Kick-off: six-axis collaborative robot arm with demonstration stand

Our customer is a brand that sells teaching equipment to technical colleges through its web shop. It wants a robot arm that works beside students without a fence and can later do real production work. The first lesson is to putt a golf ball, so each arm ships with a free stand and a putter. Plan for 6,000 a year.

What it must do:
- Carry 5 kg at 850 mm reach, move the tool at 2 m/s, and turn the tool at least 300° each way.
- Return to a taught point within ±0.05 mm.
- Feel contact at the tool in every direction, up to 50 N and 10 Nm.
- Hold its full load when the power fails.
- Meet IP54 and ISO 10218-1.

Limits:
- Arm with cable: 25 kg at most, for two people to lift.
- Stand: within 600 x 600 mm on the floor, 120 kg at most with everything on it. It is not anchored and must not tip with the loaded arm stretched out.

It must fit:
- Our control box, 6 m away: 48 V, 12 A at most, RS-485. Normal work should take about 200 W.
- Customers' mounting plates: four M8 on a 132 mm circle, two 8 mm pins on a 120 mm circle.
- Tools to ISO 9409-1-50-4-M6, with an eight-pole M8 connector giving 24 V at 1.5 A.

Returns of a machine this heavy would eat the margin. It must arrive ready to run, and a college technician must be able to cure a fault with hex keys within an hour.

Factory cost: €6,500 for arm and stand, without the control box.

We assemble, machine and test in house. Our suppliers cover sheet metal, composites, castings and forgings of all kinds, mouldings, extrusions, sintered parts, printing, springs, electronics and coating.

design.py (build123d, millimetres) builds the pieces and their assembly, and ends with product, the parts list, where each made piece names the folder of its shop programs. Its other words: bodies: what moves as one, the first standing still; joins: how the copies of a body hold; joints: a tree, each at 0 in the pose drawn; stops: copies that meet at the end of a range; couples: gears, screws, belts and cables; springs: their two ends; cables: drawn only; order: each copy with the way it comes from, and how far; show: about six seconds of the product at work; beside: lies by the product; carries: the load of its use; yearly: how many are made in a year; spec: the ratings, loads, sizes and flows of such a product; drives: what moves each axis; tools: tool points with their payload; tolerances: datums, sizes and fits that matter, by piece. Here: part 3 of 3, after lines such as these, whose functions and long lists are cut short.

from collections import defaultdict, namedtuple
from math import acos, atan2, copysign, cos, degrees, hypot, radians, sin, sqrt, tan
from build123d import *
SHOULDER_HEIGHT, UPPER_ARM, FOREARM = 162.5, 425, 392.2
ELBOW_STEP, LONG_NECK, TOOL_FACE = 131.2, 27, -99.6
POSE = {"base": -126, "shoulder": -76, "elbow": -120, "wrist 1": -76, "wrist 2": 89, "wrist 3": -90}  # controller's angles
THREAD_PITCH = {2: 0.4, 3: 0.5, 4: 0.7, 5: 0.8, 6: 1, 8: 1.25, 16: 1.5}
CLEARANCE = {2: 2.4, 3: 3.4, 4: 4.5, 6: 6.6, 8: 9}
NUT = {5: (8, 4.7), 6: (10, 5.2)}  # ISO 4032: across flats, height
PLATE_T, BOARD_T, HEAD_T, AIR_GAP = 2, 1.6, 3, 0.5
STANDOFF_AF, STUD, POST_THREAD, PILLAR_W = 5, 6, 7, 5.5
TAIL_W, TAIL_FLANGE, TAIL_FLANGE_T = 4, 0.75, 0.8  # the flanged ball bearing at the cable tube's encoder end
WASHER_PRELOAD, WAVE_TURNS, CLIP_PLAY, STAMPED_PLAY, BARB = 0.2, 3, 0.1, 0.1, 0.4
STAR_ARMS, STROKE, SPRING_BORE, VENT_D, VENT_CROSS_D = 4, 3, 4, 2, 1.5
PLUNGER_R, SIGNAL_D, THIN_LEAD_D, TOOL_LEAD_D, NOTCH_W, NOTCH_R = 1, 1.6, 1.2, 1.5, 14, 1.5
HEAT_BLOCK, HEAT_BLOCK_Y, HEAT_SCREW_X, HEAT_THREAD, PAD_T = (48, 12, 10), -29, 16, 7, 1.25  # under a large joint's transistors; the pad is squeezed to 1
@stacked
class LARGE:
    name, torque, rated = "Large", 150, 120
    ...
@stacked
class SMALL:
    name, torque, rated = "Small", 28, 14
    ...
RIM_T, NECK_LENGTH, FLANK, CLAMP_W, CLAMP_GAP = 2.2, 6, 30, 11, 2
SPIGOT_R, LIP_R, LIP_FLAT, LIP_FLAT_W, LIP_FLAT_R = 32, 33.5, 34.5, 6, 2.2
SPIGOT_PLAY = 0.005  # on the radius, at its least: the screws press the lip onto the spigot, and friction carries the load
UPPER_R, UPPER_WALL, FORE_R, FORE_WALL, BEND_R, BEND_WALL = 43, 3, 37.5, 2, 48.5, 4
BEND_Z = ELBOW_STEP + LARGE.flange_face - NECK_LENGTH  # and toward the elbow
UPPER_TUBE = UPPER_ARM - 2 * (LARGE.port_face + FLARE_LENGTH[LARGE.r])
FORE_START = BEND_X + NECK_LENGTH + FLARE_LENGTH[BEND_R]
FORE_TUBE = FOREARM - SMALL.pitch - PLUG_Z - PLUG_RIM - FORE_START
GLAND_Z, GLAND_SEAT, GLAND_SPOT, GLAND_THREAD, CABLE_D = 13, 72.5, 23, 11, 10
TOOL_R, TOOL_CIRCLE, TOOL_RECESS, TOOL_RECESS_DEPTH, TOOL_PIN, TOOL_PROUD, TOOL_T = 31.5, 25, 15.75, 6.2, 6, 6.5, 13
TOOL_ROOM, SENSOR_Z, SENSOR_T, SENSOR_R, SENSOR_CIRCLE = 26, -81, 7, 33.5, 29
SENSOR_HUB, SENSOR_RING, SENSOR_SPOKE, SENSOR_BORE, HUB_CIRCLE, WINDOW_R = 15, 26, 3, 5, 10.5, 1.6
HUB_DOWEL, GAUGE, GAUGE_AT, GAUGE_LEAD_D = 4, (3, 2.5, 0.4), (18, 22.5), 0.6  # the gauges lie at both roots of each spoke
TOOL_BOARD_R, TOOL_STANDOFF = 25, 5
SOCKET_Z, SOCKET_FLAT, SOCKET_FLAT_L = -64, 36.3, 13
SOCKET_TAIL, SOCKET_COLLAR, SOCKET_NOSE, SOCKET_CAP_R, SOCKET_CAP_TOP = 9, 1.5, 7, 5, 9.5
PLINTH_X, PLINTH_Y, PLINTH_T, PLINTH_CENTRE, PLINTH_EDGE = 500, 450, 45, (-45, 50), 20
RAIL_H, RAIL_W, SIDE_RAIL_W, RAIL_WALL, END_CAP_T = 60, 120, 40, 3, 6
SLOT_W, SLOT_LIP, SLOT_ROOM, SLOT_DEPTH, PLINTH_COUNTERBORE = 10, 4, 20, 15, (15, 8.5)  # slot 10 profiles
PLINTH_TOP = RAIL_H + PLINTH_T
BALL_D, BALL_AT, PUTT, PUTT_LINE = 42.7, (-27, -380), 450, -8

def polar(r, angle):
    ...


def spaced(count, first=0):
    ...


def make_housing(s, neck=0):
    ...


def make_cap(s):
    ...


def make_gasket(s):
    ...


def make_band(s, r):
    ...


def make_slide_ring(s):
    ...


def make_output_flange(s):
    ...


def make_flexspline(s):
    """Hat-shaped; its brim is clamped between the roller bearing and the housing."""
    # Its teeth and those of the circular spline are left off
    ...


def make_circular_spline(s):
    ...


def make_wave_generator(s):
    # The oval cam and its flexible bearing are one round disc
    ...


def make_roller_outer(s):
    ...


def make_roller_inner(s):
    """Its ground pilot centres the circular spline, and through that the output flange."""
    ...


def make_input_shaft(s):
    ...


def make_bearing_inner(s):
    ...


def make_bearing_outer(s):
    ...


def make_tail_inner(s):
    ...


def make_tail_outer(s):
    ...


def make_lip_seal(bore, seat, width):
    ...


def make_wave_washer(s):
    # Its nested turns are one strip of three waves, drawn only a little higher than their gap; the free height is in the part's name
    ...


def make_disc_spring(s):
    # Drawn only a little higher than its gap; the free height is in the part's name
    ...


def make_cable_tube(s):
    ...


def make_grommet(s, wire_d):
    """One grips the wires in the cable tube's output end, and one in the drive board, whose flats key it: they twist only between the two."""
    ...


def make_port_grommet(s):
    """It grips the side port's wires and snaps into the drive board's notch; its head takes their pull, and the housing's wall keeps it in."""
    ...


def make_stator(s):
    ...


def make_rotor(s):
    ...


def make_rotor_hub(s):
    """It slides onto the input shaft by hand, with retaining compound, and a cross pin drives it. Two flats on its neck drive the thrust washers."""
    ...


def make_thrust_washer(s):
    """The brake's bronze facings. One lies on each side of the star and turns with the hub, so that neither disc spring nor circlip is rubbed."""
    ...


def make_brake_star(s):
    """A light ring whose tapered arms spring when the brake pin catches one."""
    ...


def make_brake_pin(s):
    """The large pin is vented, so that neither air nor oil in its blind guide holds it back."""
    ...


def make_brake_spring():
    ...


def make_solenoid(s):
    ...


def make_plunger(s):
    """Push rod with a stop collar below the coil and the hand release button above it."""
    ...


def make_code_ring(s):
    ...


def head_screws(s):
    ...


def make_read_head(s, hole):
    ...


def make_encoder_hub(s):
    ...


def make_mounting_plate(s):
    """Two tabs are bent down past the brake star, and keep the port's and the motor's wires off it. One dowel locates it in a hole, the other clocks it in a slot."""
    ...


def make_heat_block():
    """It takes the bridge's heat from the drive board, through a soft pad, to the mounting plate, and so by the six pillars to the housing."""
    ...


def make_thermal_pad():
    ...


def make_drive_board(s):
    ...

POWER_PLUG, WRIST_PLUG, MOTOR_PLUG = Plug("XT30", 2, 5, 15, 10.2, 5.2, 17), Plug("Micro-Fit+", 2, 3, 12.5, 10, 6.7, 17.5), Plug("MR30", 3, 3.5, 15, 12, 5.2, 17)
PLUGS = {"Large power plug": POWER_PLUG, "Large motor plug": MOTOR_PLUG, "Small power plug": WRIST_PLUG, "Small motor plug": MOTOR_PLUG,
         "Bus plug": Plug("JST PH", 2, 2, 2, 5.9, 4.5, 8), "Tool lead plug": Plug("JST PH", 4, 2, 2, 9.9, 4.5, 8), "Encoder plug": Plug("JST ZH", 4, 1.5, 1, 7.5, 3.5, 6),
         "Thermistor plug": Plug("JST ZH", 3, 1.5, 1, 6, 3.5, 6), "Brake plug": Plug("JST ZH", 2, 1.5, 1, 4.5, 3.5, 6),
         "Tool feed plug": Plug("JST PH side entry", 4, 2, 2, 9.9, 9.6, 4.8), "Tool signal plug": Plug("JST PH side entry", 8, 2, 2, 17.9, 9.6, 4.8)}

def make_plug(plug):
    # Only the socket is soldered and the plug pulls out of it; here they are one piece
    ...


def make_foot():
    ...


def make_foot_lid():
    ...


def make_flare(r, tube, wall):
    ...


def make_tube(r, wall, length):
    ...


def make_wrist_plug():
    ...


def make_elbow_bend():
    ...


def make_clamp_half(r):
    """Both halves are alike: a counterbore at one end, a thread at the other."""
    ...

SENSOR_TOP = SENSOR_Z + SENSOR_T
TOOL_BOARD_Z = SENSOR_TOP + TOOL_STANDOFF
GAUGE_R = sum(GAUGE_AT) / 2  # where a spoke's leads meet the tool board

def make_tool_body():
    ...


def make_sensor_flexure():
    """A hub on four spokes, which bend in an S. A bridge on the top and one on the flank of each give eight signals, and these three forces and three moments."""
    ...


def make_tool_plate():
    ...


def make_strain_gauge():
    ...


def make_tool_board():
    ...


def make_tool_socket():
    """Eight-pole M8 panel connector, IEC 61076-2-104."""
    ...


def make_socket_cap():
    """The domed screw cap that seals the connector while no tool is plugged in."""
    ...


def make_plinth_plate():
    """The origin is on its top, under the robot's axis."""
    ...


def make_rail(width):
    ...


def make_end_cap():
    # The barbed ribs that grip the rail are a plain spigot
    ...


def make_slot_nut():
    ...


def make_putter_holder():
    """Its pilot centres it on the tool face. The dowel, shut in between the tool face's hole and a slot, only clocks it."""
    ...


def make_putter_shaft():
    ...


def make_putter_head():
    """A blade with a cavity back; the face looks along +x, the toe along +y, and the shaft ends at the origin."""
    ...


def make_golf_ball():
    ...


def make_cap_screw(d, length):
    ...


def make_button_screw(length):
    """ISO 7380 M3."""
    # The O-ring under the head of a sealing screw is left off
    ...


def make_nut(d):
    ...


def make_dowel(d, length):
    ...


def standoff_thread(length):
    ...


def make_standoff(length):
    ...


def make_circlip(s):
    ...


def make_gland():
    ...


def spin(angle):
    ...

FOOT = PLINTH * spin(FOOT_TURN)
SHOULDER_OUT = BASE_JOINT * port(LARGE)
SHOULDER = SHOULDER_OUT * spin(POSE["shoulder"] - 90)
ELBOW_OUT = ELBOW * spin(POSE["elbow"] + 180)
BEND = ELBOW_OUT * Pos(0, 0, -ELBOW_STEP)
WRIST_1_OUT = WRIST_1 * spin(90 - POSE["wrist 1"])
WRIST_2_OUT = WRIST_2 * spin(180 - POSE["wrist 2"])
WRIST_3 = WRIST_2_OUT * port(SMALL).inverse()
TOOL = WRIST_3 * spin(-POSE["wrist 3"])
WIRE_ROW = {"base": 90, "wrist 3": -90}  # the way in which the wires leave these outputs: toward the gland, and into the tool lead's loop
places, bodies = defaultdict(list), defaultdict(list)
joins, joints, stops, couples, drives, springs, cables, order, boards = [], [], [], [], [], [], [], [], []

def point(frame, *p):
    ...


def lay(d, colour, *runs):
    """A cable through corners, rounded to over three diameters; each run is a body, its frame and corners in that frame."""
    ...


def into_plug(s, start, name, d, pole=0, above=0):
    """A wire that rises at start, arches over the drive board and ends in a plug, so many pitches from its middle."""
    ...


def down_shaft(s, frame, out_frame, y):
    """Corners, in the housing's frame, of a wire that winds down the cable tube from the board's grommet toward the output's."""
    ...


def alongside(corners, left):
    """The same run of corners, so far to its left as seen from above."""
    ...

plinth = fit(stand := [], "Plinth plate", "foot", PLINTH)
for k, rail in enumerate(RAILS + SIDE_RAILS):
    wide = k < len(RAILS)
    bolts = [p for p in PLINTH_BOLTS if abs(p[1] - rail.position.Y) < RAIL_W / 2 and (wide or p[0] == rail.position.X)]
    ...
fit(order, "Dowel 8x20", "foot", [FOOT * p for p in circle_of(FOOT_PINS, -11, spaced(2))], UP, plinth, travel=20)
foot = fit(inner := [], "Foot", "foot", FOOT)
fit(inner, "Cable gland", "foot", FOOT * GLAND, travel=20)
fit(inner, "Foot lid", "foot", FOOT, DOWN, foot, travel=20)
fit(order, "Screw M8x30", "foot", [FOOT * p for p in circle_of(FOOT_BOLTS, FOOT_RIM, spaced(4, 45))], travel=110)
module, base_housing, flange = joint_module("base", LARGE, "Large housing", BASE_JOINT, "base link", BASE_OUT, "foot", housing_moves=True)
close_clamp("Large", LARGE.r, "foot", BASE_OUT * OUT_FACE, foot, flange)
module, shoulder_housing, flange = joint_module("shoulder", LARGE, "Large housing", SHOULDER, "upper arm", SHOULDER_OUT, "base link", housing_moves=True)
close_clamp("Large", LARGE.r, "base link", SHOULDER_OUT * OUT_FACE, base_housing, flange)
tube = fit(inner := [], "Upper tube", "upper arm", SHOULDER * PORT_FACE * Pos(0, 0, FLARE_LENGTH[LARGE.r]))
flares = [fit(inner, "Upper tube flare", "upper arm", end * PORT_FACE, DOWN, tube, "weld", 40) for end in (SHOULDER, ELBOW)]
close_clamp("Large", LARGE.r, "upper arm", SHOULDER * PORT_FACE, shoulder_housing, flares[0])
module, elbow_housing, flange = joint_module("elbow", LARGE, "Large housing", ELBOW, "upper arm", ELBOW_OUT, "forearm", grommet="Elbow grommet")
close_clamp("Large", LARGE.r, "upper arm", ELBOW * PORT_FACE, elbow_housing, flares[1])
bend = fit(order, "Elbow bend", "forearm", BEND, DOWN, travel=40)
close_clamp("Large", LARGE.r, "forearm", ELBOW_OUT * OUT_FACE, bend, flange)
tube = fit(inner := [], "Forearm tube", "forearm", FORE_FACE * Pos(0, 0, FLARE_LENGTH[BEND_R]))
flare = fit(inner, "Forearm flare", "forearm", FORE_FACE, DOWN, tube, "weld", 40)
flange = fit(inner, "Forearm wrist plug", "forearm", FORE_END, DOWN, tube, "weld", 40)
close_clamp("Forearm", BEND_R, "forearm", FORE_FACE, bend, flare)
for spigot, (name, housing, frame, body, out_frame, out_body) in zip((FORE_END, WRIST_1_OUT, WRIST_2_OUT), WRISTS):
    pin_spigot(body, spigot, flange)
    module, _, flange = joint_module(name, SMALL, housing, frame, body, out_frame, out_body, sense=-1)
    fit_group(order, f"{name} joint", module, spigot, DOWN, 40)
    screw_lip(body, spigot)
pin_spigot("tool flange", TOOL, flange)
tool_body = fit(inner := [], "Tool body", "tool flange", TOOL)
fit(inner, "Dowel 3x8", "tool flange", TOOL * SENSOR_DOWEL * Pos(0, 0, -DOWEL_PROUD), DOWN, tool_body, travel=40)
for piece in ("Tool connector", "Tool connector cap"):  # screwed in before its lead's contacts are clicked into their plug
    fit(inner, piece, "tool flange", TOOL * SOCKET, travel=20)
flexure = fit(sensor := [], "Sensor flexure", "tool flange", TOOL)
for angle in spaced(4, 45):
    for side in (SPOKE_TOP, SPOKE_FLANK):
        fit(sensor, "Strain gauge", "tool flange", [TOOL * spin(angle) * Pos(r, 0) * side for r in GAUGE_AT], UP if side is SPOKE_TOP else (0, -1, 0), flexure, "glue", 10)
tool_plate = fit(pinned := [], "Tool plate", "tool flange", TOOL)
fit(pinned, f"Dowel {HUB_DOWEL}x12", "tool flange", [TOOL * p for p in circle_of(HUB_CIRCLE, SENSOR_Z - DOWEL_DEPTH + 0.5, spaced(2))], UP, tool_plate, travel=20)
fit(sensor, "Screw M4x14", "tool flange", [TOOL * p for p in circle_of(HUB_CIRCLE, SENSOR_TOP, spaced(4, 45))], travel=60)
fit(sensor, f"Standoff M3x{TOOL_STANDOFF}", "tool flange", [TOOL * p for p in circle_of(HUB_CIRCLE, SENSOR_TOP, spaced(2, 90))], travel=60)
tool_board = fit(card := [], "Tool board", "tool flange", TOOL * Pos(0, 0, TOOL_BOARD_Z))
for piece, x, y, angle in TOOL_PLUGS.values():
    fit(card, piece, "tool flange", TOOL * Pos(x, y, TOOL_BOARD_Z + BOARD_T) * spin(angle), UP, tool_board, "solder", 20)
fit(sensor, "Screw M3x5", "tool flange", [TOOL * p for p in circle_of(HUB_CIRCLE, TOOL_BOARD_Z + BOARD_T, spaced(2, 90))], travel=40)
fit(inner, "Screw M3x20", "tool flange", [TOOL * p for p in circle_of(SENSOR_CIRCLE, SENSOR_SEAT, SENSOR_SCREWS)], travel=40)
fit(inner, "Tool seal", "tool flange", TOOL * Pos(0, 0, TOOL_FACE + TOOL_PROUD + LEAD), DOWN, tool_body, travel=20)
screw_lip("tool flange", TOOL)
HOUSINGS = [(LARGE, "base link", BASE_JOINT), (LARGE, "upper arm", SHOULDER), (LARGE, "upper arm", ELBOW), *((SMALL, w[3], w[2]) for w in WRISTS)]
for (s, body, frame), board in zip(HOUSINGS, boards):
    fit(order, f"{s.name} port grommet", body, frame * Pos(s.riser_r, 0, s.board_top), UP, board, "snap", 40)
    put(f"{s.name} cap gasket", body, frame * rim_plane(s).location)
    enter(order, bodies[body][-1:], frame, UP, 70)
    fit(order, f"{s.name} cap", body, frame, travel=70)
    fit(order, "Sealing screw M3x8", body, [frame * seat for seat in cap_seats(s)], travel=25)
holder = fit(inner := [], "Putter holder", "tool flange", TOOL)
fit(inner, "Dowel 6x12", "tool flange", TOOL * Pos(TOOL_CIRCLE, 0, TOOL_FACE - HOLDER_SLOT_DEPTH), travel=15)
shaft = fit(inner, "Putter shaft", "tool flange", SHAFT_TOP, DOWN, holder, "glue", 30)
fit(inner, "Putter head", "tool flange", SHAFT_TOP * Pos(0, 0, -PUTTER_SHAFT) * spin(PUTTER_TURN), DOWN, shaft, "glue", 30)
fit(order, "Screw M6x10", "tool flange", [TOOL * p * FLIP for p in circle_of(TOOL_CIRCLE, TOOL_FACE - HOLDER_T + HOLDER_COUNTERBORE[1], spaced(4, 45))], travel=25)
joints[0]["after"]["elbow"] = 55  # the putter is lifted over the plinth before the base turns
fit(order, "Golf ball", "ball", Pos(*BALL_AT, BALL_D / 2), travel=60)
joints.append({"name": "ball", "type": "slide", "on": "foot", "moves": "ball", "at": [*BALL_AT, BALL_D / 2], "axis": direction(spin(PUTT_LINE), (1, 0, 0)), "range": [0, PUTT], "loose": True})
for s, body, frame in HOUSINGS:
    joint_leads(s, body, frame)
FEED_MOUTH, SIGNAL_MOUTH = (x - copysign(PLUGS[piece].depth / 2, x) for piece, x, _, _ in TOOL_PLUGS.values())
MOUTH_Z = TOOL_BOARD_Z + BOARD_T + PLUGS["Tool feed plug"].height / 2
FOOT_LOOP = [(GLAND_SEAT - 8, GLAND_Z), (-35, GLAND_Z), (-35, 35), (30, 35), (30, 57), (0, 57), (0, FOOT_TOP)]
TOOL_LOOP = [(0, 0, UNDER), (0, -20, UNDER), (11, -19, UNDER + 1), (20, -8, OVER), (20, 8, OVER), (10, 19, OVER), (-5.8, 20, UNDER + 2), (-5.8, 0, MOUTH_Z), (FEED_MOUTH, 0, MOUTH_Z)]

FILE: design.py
for k, colour, plug, pole, tool_pole in ((-1, "black", "power", -0.5, -1.5), (0, "red", "power", 0.5, -0.5), (1, "white", "bus", 0, 1)):
    beside = lambda s: k * s.wire_pitch
    to_shaft = lambda s, body, frame, out: (body, frame, [*into_plug(s, (0, beside(s)), f"shaft {plug}", s.wire_d, pole)[::-1], *down_shaft(s, frame, out, beside(s))])
    to_port = lambda s, body, frame: (body, frame, [*into_plug(s, (s.riser_r, beside(s)), f"port {plug}", s.wire_d, pole)[::-1], (s.riser_r, beside(s), 0), (s.port_face, beside(s), 0)])
    back = lambda run: (*run[:2], run[2][::-1])
    base, shoulder, elbow, wrist_1, wrist_2, wrist_3 = HOUSINGS
    y, toward_gland = beside(LARGE), FOOT * spin(WIRE_ROW["base"])
    lay(LARGE.wire_d, colour, ("foot", toward_gland, [(x, y, z) for x, z in FOOT_LOOP]), back(to_shaft(*base, toward_gland)))
    lay(LARGE.wire_d, colour, to_port(*base), back(to_shaft(*shoulder, SHOULDER_OUT)))
    lay(LARGE.wire_d, colour, to_port(*shoulder), ("upper arm", SHOULDER, [(UPPER_ARM / 2, 0, 10 + 3 * y)]), back(to_port(*elbow)))
    lay(SMALL.wire_d, colour, to_shaft(*elbow, ELBOW_OUT), ("forearm", BEND, [(0, y, BEND_Z + NECK_LENGTH), (0, y, 25), (25, y, 0), (FORE_START, y, 0)]), back(to_port(*wrist_1)))
    lay(SMALL.wire_d, colour, to_shaft(*wrist_1, WRIST_1_OUT), back(to_port(*wrist_2)))
    lay(SMALL.wire_d, colour, to_shaft(*wrist_2, WRIST_2_OUT), back(to_port(*wrist_3)))
    y, loop = beside(SMALL), alongside(TOOL_LOOP, beside(SMALL))
    arch = SMALL.board_top + PLUGS["Tool lead plug"].height + SMALL.wire_pitch - y
    lay(TOOL_LEAD_D, colour, (*wrist_3[1:], [*into_plug(SMALL, (0, y), "tool", TOOL_LEAD_D, tool_pole, arch)[::-1], *down_shaft(SMALL, WRIST_3, TOOL * spin(WIRE_ROW["wrist 3"]), y)]),
        ("tool flange", TOOL, [(*loop[0][:2], SMALL.port_face - SMALL.pitch), *loop]))
LOOP_X, LOOP_Z = SIGNAL_MOUTH - 6, MOUTH_Z + 6.5  # the connector's flat lead has a loop of slack
lay(1, "grey", ("tool flange", TOOL, [(SIGNAL_MOUTH, 0, MOUTH_Z), (LOOP_X, 0, MOUTH_Z), (LOOP_X, 0, LOOP_Z), (TOOL_ROOM - 5, 0, LOOP_Z), (TOOL_ROOM - 1.5, 0, SOCKET_Z), (SOCKET_FLAT - SOCKET_TAIL, 0, SOCKET_Z)]))
for angle in spaced(4, 45):
    for r in GAUGE_AT:
        for y, z in ((0, SENSOR_TOP + GAUGE[2]), (SENSOR_SPOKE / 2 + GAUGE[2], SENSOR_Z + (SENSOR_T + GAUGE[1]) / 2)):
            lay(GAUGE_LEAD_D, "white", ("tool flange", TOOL * spin(angle), [(r, y, z), (GAUGE_R + copysign(0.6, r - GAUGE_R), y, TOOL_BOARD_Z)]))
# The base cable is 6 m long and plugs into the control box; it ends behind the plinth
CABLE_TURN, BACK_EDGE, LYING = point(FOOT, 0, 170, 0)[:2], PLINTH_CENTRE[1] + PLINTH_Y / 2, CABLE_D / 2 + 0.5
CABLE_END = (CABLE_TURN[0] - 180, BACK_EDGE + 120, 15)
lay(CABLE_D, "black", ("foot", FOOT, [(0, GLAND_SEAT - 8, GLAND_Z)]),
    ("foot", Pos(), [(*CABLE_TURN, PLINTH_TOP + GLAND_Z), (CABLE_TURN[0] + 60, BACK_EDGE + 45, PLINTH_TOP + LYING), (CABLE_TURN[0] + 60, CABLE_END[1], CABLE_END[2]), CABLE_END]))


# ======== What each piece is

def made(material, finish, *names, **words):
    return {name: {"folder": name.lower().replace(" ", "_"), "material": material, "finish": finish, **words} for name in names}


def bought(what, material, finish, grams, **words):
    return {"bought": what, "material": material, "finish": finish, "grams": grams, **words}


def thread(d, start, end, male=False, pitch=None):
    return {"male": male, "d": d, "pitch": pitch or THREAD_PITCH[d], "from": list(start), "to": list(end)}


def both(*names):
    return [f"{s.name} {name}" for name in names for s in (LARGE, SMALL)]


def grommet_for(s, wire_d):
    return bought(f"slit strain relief grommet for a {2 * s.tube_bore:g} mm double-D hole, three wires of {wire_d}", "rubber", "black rubber", 1.2 if s is LARGE else 0.4)


def joint_parts(s):
    """The bought parts of one joint size; masses are those of the large and of the small part."""
    pick = lambda large, small: large if s is LARGE else small
    gear = f"strain wave reducer set, hollow hat type, size {pick(25, 14)}, 200 and 202 teeth, high-torque series, {pick(140, 14)} Nm average, {pick(204, 36)} Nm peak"
    rollers = f"sealed crossed roller bearing {2 * s.race_bore:g} x {2 * s.gear_r} x {s.race_w}, with a {2 * s.spline_r:g} mm pilot on the inner ring"
    motor = f"frameless servo motor {2 * s.stator_r:g} x {s.stack} with winding thermistor, 48 V, " + pick("0.135 Nm/A rms, 0.16 ohm, 1.6 Nm, 2 Nm peak", "0.09 Nm/A rms, 0.9 ohm, 0.2 Nm, 0.4 Nm peak")
    solenoid = f"tubular push solenoid {2 * s.coil_r:g} x {s.coil_h}, 48 V, {STROKE} mm stroke, pulls in with 1 N at 8 W, holds 2.5 N at 1 W"
    encoder = {"motor": f"incremental magnetic ring encoder {2 * s.code_r} mm, 5 V, read head with M2 brass inserts", "output": f"absolute magnetic ring encoder {2 * s.code_r} mm, 20 bit, 5 V"}
    ring_holes = [thread(s.screw, (*p, s.spline_top), (*p, s.spline_top + s.out_grip + 2)) for p in (polar(s.out_circle, a) for a in spaced(s.screws))]
    parts = {
        "flexspline": bought(gear, "steel", "steel", pick(110, 36)),
        "circular spline": bought(gear, "ductile iron", "blackened steel", pick(170, 42)),
        "wave generator": bought(gear, "steel", "steel", pick(150, 28)),
        "roller bearing outer ring": bought(rollers, "steel", "steel", pick(445, 133)),
        "roller bearing inner ring": bought(rollers, "steel", "steel", pick(355, 115), threads=ring_holes),
        "stator": bought(motor, "steel", "copper", pick(670, 140)),
        "rotor": bought(motor, "steel", "blackened steel", pick(100, 22)),
        "lip seal": bought(f"radial shaft seal {2 * s.journal_r:g} x {2 * s.seal_r:g} x {s.seal_w} NBR", "rubber NBR", "black rubber", pick(2, 1)),
        "preload washer": bought(f"nested wave spring washer for bearing {s.bearing}, {WAVE_TURNS} turns {s.preload_strip} thick, free height {s.preload_free}", "spring steel", "blackened steel", pick(3, 0.6), flexible=True),
        "brake washer": bought(f"disc spring {2 * s.star_ring:g} x {2 * s.star_bore + 0.2} x {s.spring_t}, free height {s.spring_free}", "spring steel", "blackened steel", pick(4.2, 0.9), flexible=True),
        "circlip": bought(f"circlip DIN 471 {2 * s.star_bore} x {s.clip_t}", "spring steel", "blackened steel", pick(3.3, 1.2), flexible=True),
        "solenoid": bought(solenoid, "steel", "zinc steel", pick(12, 7), threads=[thread(s.coil_nose, (0, 0, s.plate_top), (0, 0, s.nose_z), True)]),
        "plunger": bought(solenoid, "steel", "steel", 1),
        "motor encoder ring": bought(encoder["motor"], "steel", "dark brown plastic", pick(16, 5)),
        "motor read head": bought(encoder["motor"], "PBT-GF30", "brown plastic", pick(2, 1), threads=[thread(2, (*p, HEAD_T), (*p, 0)) for p in head_screws(s)]),
        "output encoder ring": bought(encoder["output"], "steel", "dark brown plastic", pick(16, 5)),
        "output read head": bought(encoder["output"], "PBT-GF30", "brown plastic", pick(2, 1)),
        "grommet": grommet_for(s, s.wire_d),
        "port grommet": bought(f"slit strain relief grommet for a {NOTCH_W} mm notch, three wires of {s.wire_d}", "rubber", "black rubber", pick(0.5, 0.4)),
    }
    tail = f"flanged ball bearing {s.tail}-2Z, {2 * s.tube_r:g} x {2 * s.tail_r:g} x {TAIL_W}"
    return {**{f"{s.name} {name}": part for name, part in parts.items()},
            **{f"Bearing {s.bearing} {ring} ring": {"bought": f"BEARING {s.bearing}"} for ring in ("inner", "outer")},
            **{f"Bearing {s.tail} {ring} ring": bought(tail, "steel", "steel", grams) for ring, grams in (("inner", pick(1.8, 0.8)), ("outer", pick(2.6, 1.3)))}}


pieces = {
    **made("aluminium A380", "#6b6865 paint", "Large housing", "Small housing", "Small long housing"),
    **made("aluminium A356", "#6b6865 paint", "Elbow bend"),
    **made("PC-ABS", "#a3c7d8 plastic", *both("cap")),
    **made("rubber EPDM", "black rubber", *both("band"), "Forearm band", "Foot lid"),
    **made("foam", "black rubber", *both("cap gasket")),
    **made("PTFE", "white plastic", *both("slide ring")),
    **made("aluminium 6061-T6", "aluminium", "Foot", "Upper tube", "Upper tube flare", "Forearm tube", "Forearm flare", "Forearm wrist plug", "Tool body", "Putter holder",
           "Large clamp half", "Forearm clamp half", *both("encoder hub")),
    **made("stainless steel 304", "stainless steel", *both("cable tube")),
    **made("aluminium 7075-T6", "aluminium", *both("output flange"), "Sensor flexure", "Tool plate"),
    **made("aluminium 5052-H32", "aluminium", *both("mounting plate")),
    **made("alloy steel 42CrMo4", "steel", *both("input shaft")),
    **made("alloy steel 42CrMo4", "blackened steel", *both("rotor hub")),
    **made("case-hardening steel 16MnCr5", "steel", *both("brake pin")),
    **made("spring steel", "steel", *both("brake star"), "Brake spring"),
    **made("phosphor bronze", "bronze", *both("thrust washer")),
    **made("FR4", "green plastic", *both("drive board"), "Tool board"),
    **made("mild steel S235", "#4a4d5e paint", "Plinth plate"),  # it stands free, so its weight holds the outstretched arm
    **made("aluminium 6063-T6", "aluminium", "Plinth rail", "Plinth side rail", "Heat block"),
    **joint_parts(LARGE), **joint_parts(SMALL),
    **{name: bought(f"keyed plug and board socket {plug.series}, {plug.poles} poles, {plug.pitch} mm pitch, {plug.amps} A", "PA6 V0",
                    "green plastic" if "Bus" in name else "yellow plastic" if plug in (POWER_PLUG, MOTOR_PLUG) else "white plastic", round(plug.poles * plug.pitch / 4, 1))
       for name, plug in PLUGS.items()},
    # The arm's nuts, standoffs and screws, but for those of the caps, carry a patch of thread locker, which their names don't say
    **{name: {"bought": f"ISO4762 {name.split()[1]}", "finish": "zinc steel"} for name in places if name.startswith("Screw")},
    **{f"Nut M{d}": {"bought": f"ISO4032 M{d}", "finish": "zinc steel"} for d in NUT},
    **{name: {"bought": f"ISO2338 {name.split()[1]}"} for name in places if name.startswith("Dowel")},
    **{f"Standoff M3x{n}": bought(f"hexagon standoff M3 x {n}, male and female", "steel", "nickel", round(0.15 * n + 0.2, 1),
                                  threads=[thread(3, (0, 0, 0), (0, 0, -STUD), True), thread(3, (0, 0, n), (0, 0, n - standoff_thread(n)))])
       for n in {TOOL_STANDOFF, LARGE.standoff, *LARGE.posts.values(), SMALL.standoff, *SMALL.posts.values()}},
    "Button screw M3x8": {"bought": "ISO7380 M3x8", "finish": "stainless steel"},
    "Sealing screw M3x8": bought("button head sealing screw M3 x 8, O-ring under the head", "stainless steel 304", "stainless steel", 0.6, threads=[thread(3, (0, 0, 0), (0, 0, -8), True)]),
    "Elbow grommet": grommet_for(LARGE, SMALL.wire_d),
    "Thermal pad": bought(f"soft insulating gap pad {HEAT_BLOCK[0]} x {HEAT_BLOCK[1]} x {PAD_T}, 3 W/mK, self-adhesive", "silicone", "grey rubber", 2),
    "Cable gland": {"bought": "GLAND M16", "finish": "black plastic"},
    "Tool seal": bought("wiper seal 63 x 67 x 3 NBR", "rubber NBR", "black rubber", 1),
    "Strain gauge": bought("foil strain gauge, half bridge of two 1000 ohm grids", "PET", "#c98a2b plastic", 0.01),
    "Tool connector": bought("M8 panel connector, 8 poles, 24 V 1.5 A", "brass", "nickel", 5,
                             threads=[thread(8, (0, 0, 0), (0, 0, -SOCKET_TAIL), True, 1), thread(8, (0, 0, SOCKET_COLLAR), (0, 0, SOCKET_NOSE), True, 1)]),
    "Tool connector cap": bought("sealing screw cap M8 x 1", "brass", "nickel", 2, threads=[thread(8, (0, 0, SOCKET_COLLAR), (0, 0, SOCKET_NOSE + 0.6), pitch=1)]),
    "Slot nut": bought("T-slot nut M8, slot 10", "steel", "zinc steel", 24, threads=[thread(8, (0, 0, SLOT_LIP - 1), (0, 0, -7))]),
    "Rail end cap": bought("profile end cap 60 x 120", "PA6", "black plastic", 35),
    "Putter shaft": bought("putter shaft 9.5, cut short", "steel", "chrome", 60),
    "Putter head": bought("blade putter head", "stainless steel 304", "stainless steel", 350),
    "Golf ball": bought("golf ball", "plastic", "white plastic", 46, prop=True),
}


def copies(piece, shape):
    return [at * shape for at in places[piece]]


if __name__ == "__main__":
    assembly = Compound(children=[
        *copies("Plinth plate", make_plinth_plate()),  # Plinth plate
        *copies("Plinth rail", make_rail(RAIL_W)),  # Plinth rail
        *copies("Plinth side rail", make_rail(SIDE_RAIL_W)),  # Plinth side rail
        *copies("Rail end cap", make_end_cap()),  # Rail end cap
        *copies("Slot nut", make_slot_nut()),  # Slot nut
        *copies("Foot", make_foot()),  # Foot
        *copies("Cable gland", make_gland()),  # Cable gland
        *copies("Upper tube", make_tube(UPPER_R, UPPER_WALL, UPPER_TUBE)),  # Upper tube

        *copies("Upper tube flare", make_flare(LARGE.r, UPPER_R, UPPER_WALL)),  # Upper tube flare
        *copies("Elbow bend", make_elbow_bend()),  # Elbow bend
        *copies("Forearm flare", make_flare(BEND_R, FORE_R, FORE_WALL)),  # Forearm flare
        *copies("Forearm tube", make_tube(FORE_R, FORE_WALL, FORE_TUBE)),  # Forearm tube
        *copies("Forearm wrist plug", make_wrist_plug()),  # Forearm wrist plug
        *copies("Large clamp half", make_clamp_half(LARGE.r)),  # Large clamp half
        *copies("Forearm clamp half", make_clamp_half(BEND_R)),  # Forearm clamp half
        *copies("Forearm band", make_band(LARGE, BEND_R)),  # Forearm band
        *copies("Small long housing", make_housing(SMALL, LONG_NECK)),  # Small long housing
        *copies("Large housing", make_housing(LARGE)),  # Large housing
        *copies("Large cap", make_cap(LARGE)),  # Large cap
        *copies("Large cap gasket", make_gasket(LARGE)),  # Large cap gasket
        *copies("Large band", make_band(LARGE, LARGE.r)),  # Large band
        *copies("Large slide ring", make_slide_ring(LARGE)),  # Large slide ring
        *copies("Large output flange", make_output_flange(LARGE)),  # Large output flange
        *copies("Large roller bearing outer ring", make_roller_outer(LARGE)),  # Large roller bearing outer ring
        *copies("Large roller bearing inner ring", make_roller_inner(LARGE)),  # Large roller bearing inner ring
        *copies("Large flexspline", make_flexspline(LARGE)),  # Large flexspline
        *copies("Large circular spline", make_circular_spline(LARGE)),  # Large circular spline
        *copies("Large wave generator", make_wave_generator(LARGE)),  # Large wave generator
        *copies("Large input shaft", make_input_shaft(LARGE)),  # Large input shaft
        *copies("Large lip seal", make_lip_seal(LARGE.journal_r, LARGE.seal_r, LARGE.seal_w)),  # Large lip seal
        *copies("Large preload washer", make_wave_washer(LARGE)),  # Large preload washer
        *copies("Large cable tube", make_cable_tube(LARGE)),  # Large cable tube
        *copies("Large grommet", make_grommet(LARGE, LARGE.wire_d)),  # Large grommet
        *copies("Elbow grommet", make_grommet(LARGE, SMALL.wire_d)),  # Elbow grommet
        *copies("Large port grommet", make_port_grommet(LARGE)),  # Large port grommet
        *copies("Large stator", make_stator(LARGE)),  # Large stator
        *copies("Large rotor", make_rotor(LARGE)),  # Large rotor
        *copies("Large rotor hub", make_rotor_hub(LARGE)),  # Large rotor hub
        *copies("Large brake washer", make_disc_spring(LARGE)),  # Large brake washer
        *copies("Large thrust washer", make_thrust_washer(LARGE)),  # Large thrust washer
        *copies("Large brake star", make_brake_star(LARGE)),  # Large brake star
        *copies("Large circlip", make_circlip(LARGE)),  # Large circlip
        *copies("Large brake pin", make_brake_pin(LARGE)),  # Large brake pin
        *copies("Large solenoid", make_solenoid(LARGE)),  # Large solenoid
        *copies("Large plunger", make_plunger(LARGE)),  # Large plunger
        *copies("Large mounting plate", make_mounting_plate(LARGE)),  # Large mounting plate
        *copies("Bearing F6703 inner ring", make_tail_inner(LARGE)),  # Bearing F6703 inner ring
        *copies("Bearing F6703 outer ring", make_tail_outer(LARGE)),  # Bearing F6703 outer ring
        *copies("Heat block", make_heat_block()),  # Heat block
        *copies("Thermal pad", make_thermal_pad()),  # Thermal pad
        *copies("Large motor encoder ring", make_code_ring(LARGE)),  # Large motor encoder ring
        *copies("Large motor read head", make_read_head(LARGE, 2)),  # Large motor read head
        *copies("Large encoder hub", make_encoder_hub(LARGE)),  # Large encoder hub
        *copies("Large output encoder ring", make_code_ring(LARGE)),  # Large output encoder ring
        *copies("Large output read head", make_read_head(LARGE, CLEARANCE[2])),  # Large output read head
        *copies("Large drive board", make_drive_board(LARGE)),  # Large drive board
        *copies("Bearing 6805 inner ring", make_bearing_inner(LARGE)),  # Bearing 6805 inner ring
        *copies("Bearing 6805 outer ring", make_bearing_outer(LARGE)),  # Bearing 6805 outer ring
        *copies("Small housing", make_housing(SMALL)),  # Small housing
        *copies("Small cap", make_cap(SMALL)),  # Small cap
        *copies("Small cap gasket", make_gasket(SMALL)),  # Small cap gasket
        *copies("Small band", make_band(SMALL, SMALL.r)),  # Small band
        *copies("Small slide ring", make_slide_ring(SMALL)),  # Small slide ring
        *copies("Small output flange", make_output_flange(SMALL)),  # Small output flange
        *copies("Small roller bearing outer ring", make_roller_outer(SMALL)),  # Small roller bearing outer ring
        *copies("Small roller bearing inner ring", make_roller_inner(SMALL)),  # Small roller bearing inner ring
        *copies("Small flexspline", make_flexspline(SMALL)),  # Small flexspline
        *copies("Small circular spline", make_circular_spline(SMALL)),  # Small circular spline
        *copies("Small wave generator", make_wave_generator(SMALL)),  # Small wave generator
        *copies("Small input shaft", make_input_shaft(SMALL)),  # Small input shaft
        *copies("Small lip seal", make_lip_seal(SMALL.journal_r, SMALL.seal_r, SMALL.seal_w)),  # Small lip seal
        *copies("Small preload washer", make_wave_washer(SMALL)),  # Small preload washer
        *copies("Small cable tube", make_cable_tube(SMALL)),  # Small cable tube
        *copies("Small grommet", make_grommet(SMALL, SMALL.wire_d)),  # Small grommet
        *copies("Small port grommet", make_port_grommet(SMALL)),  # Small port grommet
        *copies("Small stator", make_stator(SMALL)),  # Small stator
        *copies("Small rotor", make_rotor(SMALL)),  # Small rotor
        *copies("Small rotor hub", make_rotor_hub(SMALL)),  # Small rotor hub
        *copies("Small brake washer", make_disc_spring(SMALL)),  # Small brake washer
        *copies("Small thrust washer", make_thrust_washer(SMALL)),  # Small thrust washer
        *copies("Small brake star", make_brake_star(SMALL)),  # Small brake star
        *copies("Small circlip", make_circlip(SMALL)),  # Small circlip
        *copies("Small brake pin", make_brake_pin(SMALL)),  # Small brake pin
        *copies("Small solenoid", make_solenoid(SMALL)),  # Small solenoid
        *copies("Small plunger", make_plunger(SMALL)),  # Small plunger
        *copies("Small mounting plate", make_mounting_plate(SMALL)),  # Small mounting plate
        *copies("Bearing F6700 inner ring", make_tail_inner(SMALL)),  # Bearing F6700 inner ring
        *copies("Bearing F6700 outer ring", make_tail_outer(SMALL)),  # Bearing F6700 outer ring
        *copies("Small motor encoder ring", make_code_ring(SMALL)),  # Small motor encoder ring
        *copies("Small motor read head", make_read_head(SMALL, 2)),  # Small motor read head
        *copies("Small encoder hub", make_encoder_hub(SMALL)),  # Small encoder hub
        *copies("Small output encoder ring", make_code_ring(SMALL)),  # Small output encoder ring
        *copies("Small output read head", make_read_head(SMALL, CLEARANCE[2])),  # Small output read head
        *copies("Small drive board", make_drive_board(SMALL)),  # Small drive board
        *copies("Bearing 6802 inner ring", make_bearing_inner(SMALL)),  # Bearing 6802 inner ring
        *copies("Bearing 6802 outer ring", make_bearing_outer(SMALL)),  # Bearing 6802 outer ring
        *copies("Brake spring", make_brake_spring()),  # Brake spring
        *copies("Tool body", make_tool_body()),  # Tool body
        *copies("Sensor flexure", make_sensor_flexure()),  # Sensor flexure
        *copies("Strain gauge", make_strain_gauge()),  # Strain gauge
        *copies("Tool plate", make_tool_plate()),  # Tool plate
        *copies("Tool board", make_tool_board()),  # Tool board
        *copies("Tool seal", make_lip_seal(TOOL_R, SENSOR_R, 3)),  # Tool seal
        *copies("Tool connector", make_tool_socket()),  # Tool connector
        *copies("Tool connector cap", make_socket_cap()),  # Tool connector cap
        *copies("Putter holder", make_putter_holder()),  # Putter holder
        *copies("Putter shaft", make_putter_shaft()),  # Putter shaft
        *copies("Putter head", make_putter_head()),  # Putter head
        *copies("Golf ball", make_golf_ball()),  # Golf ball
        *copies("Large power plug", make_plug(PLUGS["Large power plug"])),  # Large power plug
        *copies("Large motor plug", make_plug(PLUGS["Large motor plug"])),  # Large motor plug
        *copies("Small power plug", make_plug(PLUGS["Small power plug"])),  # Small power plug
        *copies("Small motor plug", make_plug(PLUGS["Small motor plug"])),  # Small motor plug
        *copies("Bus plug", make_plug(PLUGS["Bus plug"])),  # Bus plug
        *copies("Encoder plug", make_plug(PLUGS["Encoder plug"])),  # Encoder plug
        *copies("Thermistor plug", make_plug(PLUGS["Thermistor plug"])),  # Thermistor plug
        *copies("Brake plug", make_plug(PLUGS["Brake plug"])),  # Brake plug
        *copies("Tool lead plug", make_plug(PLUGS["Tool lead plug"])),  # Tool lead plug
        *copies("Tool feed plug", make_plug(PLUGS["Tool feed plug"])),  # Tool feed plug
        *copies("Tool signal plug", make_plug(PLUGS["Tool signal plug"])),  # Tool signal plug
        *copies("Screw M2x8", make_cap_screw(2, 8)),  # Screw M2x8
        *copies("Screw M3x5", make_cap_screw(3, 5)),  # Screw M3x5
        *copies("Screw M3x8", make_cap_screw(3, 8)),  # Screw M3x8
        *copies("Screw M3x20", make_cap_screw(3, 20)),  # Screw M3x20
        *copies("Screw M4x14", make_cap_screw(4, 14)),  # Screw M4x14
        *copies("Screw M4x20", make_cap_screw(4, 20)),  # Screw M4x20
        *copies("Screw M4x25", make_cap_screw(4, 25)),  # Screw M4x25
        *copies("Screw M4x30", make_cap_screw(4, 30)),  # Screw M4x30
        *copies("Screw M6x10", make_cap_screw(6, 10)),  # Screw M6x10
        *copies("Screw M8x30", make_cap_screw(8, 30)),  # Screw M8x30
        *copies("Screw M8x50", make_cap_screw(8, 50)),  # Screw M8x50
        *copies("Nut M5", make_nut(5)),  # Nut M5
        *copies("Nut M6", make_nut(6)),  # Nut M6
        *copies("Dowel 3x8", make_dowel(3, 8)),  # Dowel 3x8
        *copies("Dowel 3x10", make_dowel(3, 10)),  # Dowel 3x10
        *copies("Dowel 4x12", make_dowel(4, 12)),  # Dowel 4x12
        *copies("Dowel 6x12", make_dowel(6, 12)),  # Dowel 6x12
        *copies("Dowel 8x20", make_dowel(8, 20)),  # Dowel 8x20
        *copies("Standoff M3x5", make_standoff(5)),  # Standoff M3x5
        *copies("Standoff M3x8", make_standoff(8)),  # Standoff M3x8
        *copies("Standoff M3x11", make_standoff(11)),  # Standoff M3x11
        *copies("Standoff M3x15", make_standoff(15)),  # Standoff M3x15
        *copies("Standoff M3x19", make_standoff(19)),  # Standoff M3x19
        *copies("Standoff M3x25", make_standoff(25)),  # Standoff M3x25
        *copies("Sealing screw M3x8", make_button_screw(8)),  # Sealing screw M3x8
        *copies("Button screw M3x8", make_button_screw(8)),  # Button screw M3x8
        *copies("Foot lid", make_foot_lid()),  # Foot lid
    ])

BRAKES = [f"{name} brake" for name in POSE]
product = {
    "name": "Six-axis collaborative robot arm, 5 kg, 850 mm",
    "yearly": 6000,
    "pieces": pieces,
    "bodies": dict(bodies),
    "joins": joins,
    "joints": joints,
    "stops": stops,
    "couples": couples,
    "springs": springs,
    "drives": drives,
    "tools": [{"on": "Tool plate-1", "at": point(TOOL, 0, 0, TOOL_FACE), "payload_kg": 5}],
    # Mains, fuse and earth stay in the control box; the arm has only its isolated, current-limited 48 V.
    # 48 V, limited to 12 A: from the control box by the base cable, then red and black from board to board, on 15 A plugs, 12.5 A in the wrists (ETFE wire, 1.5 mm2 to the elbow, 0.75 mm2 beyond).
    # The controller plans its moves within these 570 W. Three wrists and the tool draw 5.3 A at rated and 10.6 A at peak torque.
    # Each wrist's own share passes a 5 A fuse. The tool lead (0.22 mm2, 2 A plugs) starts behind a 2 A fuse on wrist 3's board, and ends at the tool board.
    # 12 V 0.3 A (gate drivers), 5 V (encoders) and 3.3 V (processors, bus) are made on each drive board; 0, 12 or 24 V at 1.5 A for the tool, switched and with a 2.6 A resettable fuse, on the tool board.
    # Each motor: the bridge on its joint's drive board, by the yellow, green and blue wires (1.3 and 0.35 mm2) and a 15 A plug; its thermistor, by the brown lead.
    # Each phase has a four-terminal shunt and an amplifier; both processors check that the three currents add up to nothing.
    # Large motor: 11.9 A rms at rated and 14.8 A at peak torque (gear 75 %); at 3030 rpm it makes 35 V peak between phases. Small: 2.2 and 4.4 A (gear 70 %), 23 V.
    # Each brake solenoid: that board's brake output, by the orange lead. Both encoders of a joint: its two encoder inputs, by the grey leads.
    # Force sensor: sixteen gauge leads, soldered to the tool board. Tool connector: the grey lead from it. RS-485 to all seven boards: the white pair.
    # The stop button is on the pendant, stop category 1: the motors brake the arm, then the control box cuts the 48 V and all six brake pins spring in at rest.
    # The box's braking resistor lies on the arm's side of its contactors and takes what the motors give back.
    # Each joint has two processors, and either can stop its bridge and drop its brake. Under 37 V, more than a coasting motor makes, a board does so by itself.
    "cables": cables,
    "order": order,
    "carries": [{"on": ["Tool plate-1"], "newtons": 49}],
    "beside": ["Golf ball-1"],
    # The wrist's spigots enter 64 H7 bores: g6 where turned, g7 where milled after welding. Both are drawn at their upper limit.
    "tolerances": {piece: {"features": [{"at": [SPIGOT_R - SPIGOT_PLAY, 0, SMALL.flange_face + 2], "size": band}]}
                   for piece, band in (("Small output flange", "h6"), ("Forearm wrist plug", "h7"))},
    "show": [
        {"move": dict.fromkeys(BRAKES, STROKE), "seconds": 0.2},
        {"move": {"shoulder": -10, "elbow": 55, "wrist 1": -20}, "seconds": 0.7},
        {"move": {"base": 70, "shoulder": -25, "elbow": 85, "wrist 1": 10, "wrist 2": 45, "wrist 3": 180}, "seconds": 1.3},
        {"move": {"base": 0, "shoulder": -10, "elbow": 55, "wrist 1": -20, "wrist 2": 0, "wrist 3": 360}, "seconds": 1.3},
        {"move": {"shoulder": -2.5, "elbow": 0, "wrist 1": 6}, "seconds": 0.8},  # address the ball
        {"move": {"wrist 2": -20}, "seconds": 0.7},  # back swing
        {"move": {"wrist 2": 1.8}, "seconds": 0.3, "steady": True},  # putt
        {"move": {"wrist 2": 18, "ball": PUTT}, "seconds": 0.9},
    ],
    "spec": {
        "grams": 20600 + 87000 + 550,  # arm; plinth and putter with ball, both estimated
        "volts": 48, "watts": 200, "ip": 54,
        "mates": [["Tool plate-1", "PCD 50"], ["Foot-1", "PCD 132"]],
    },
}
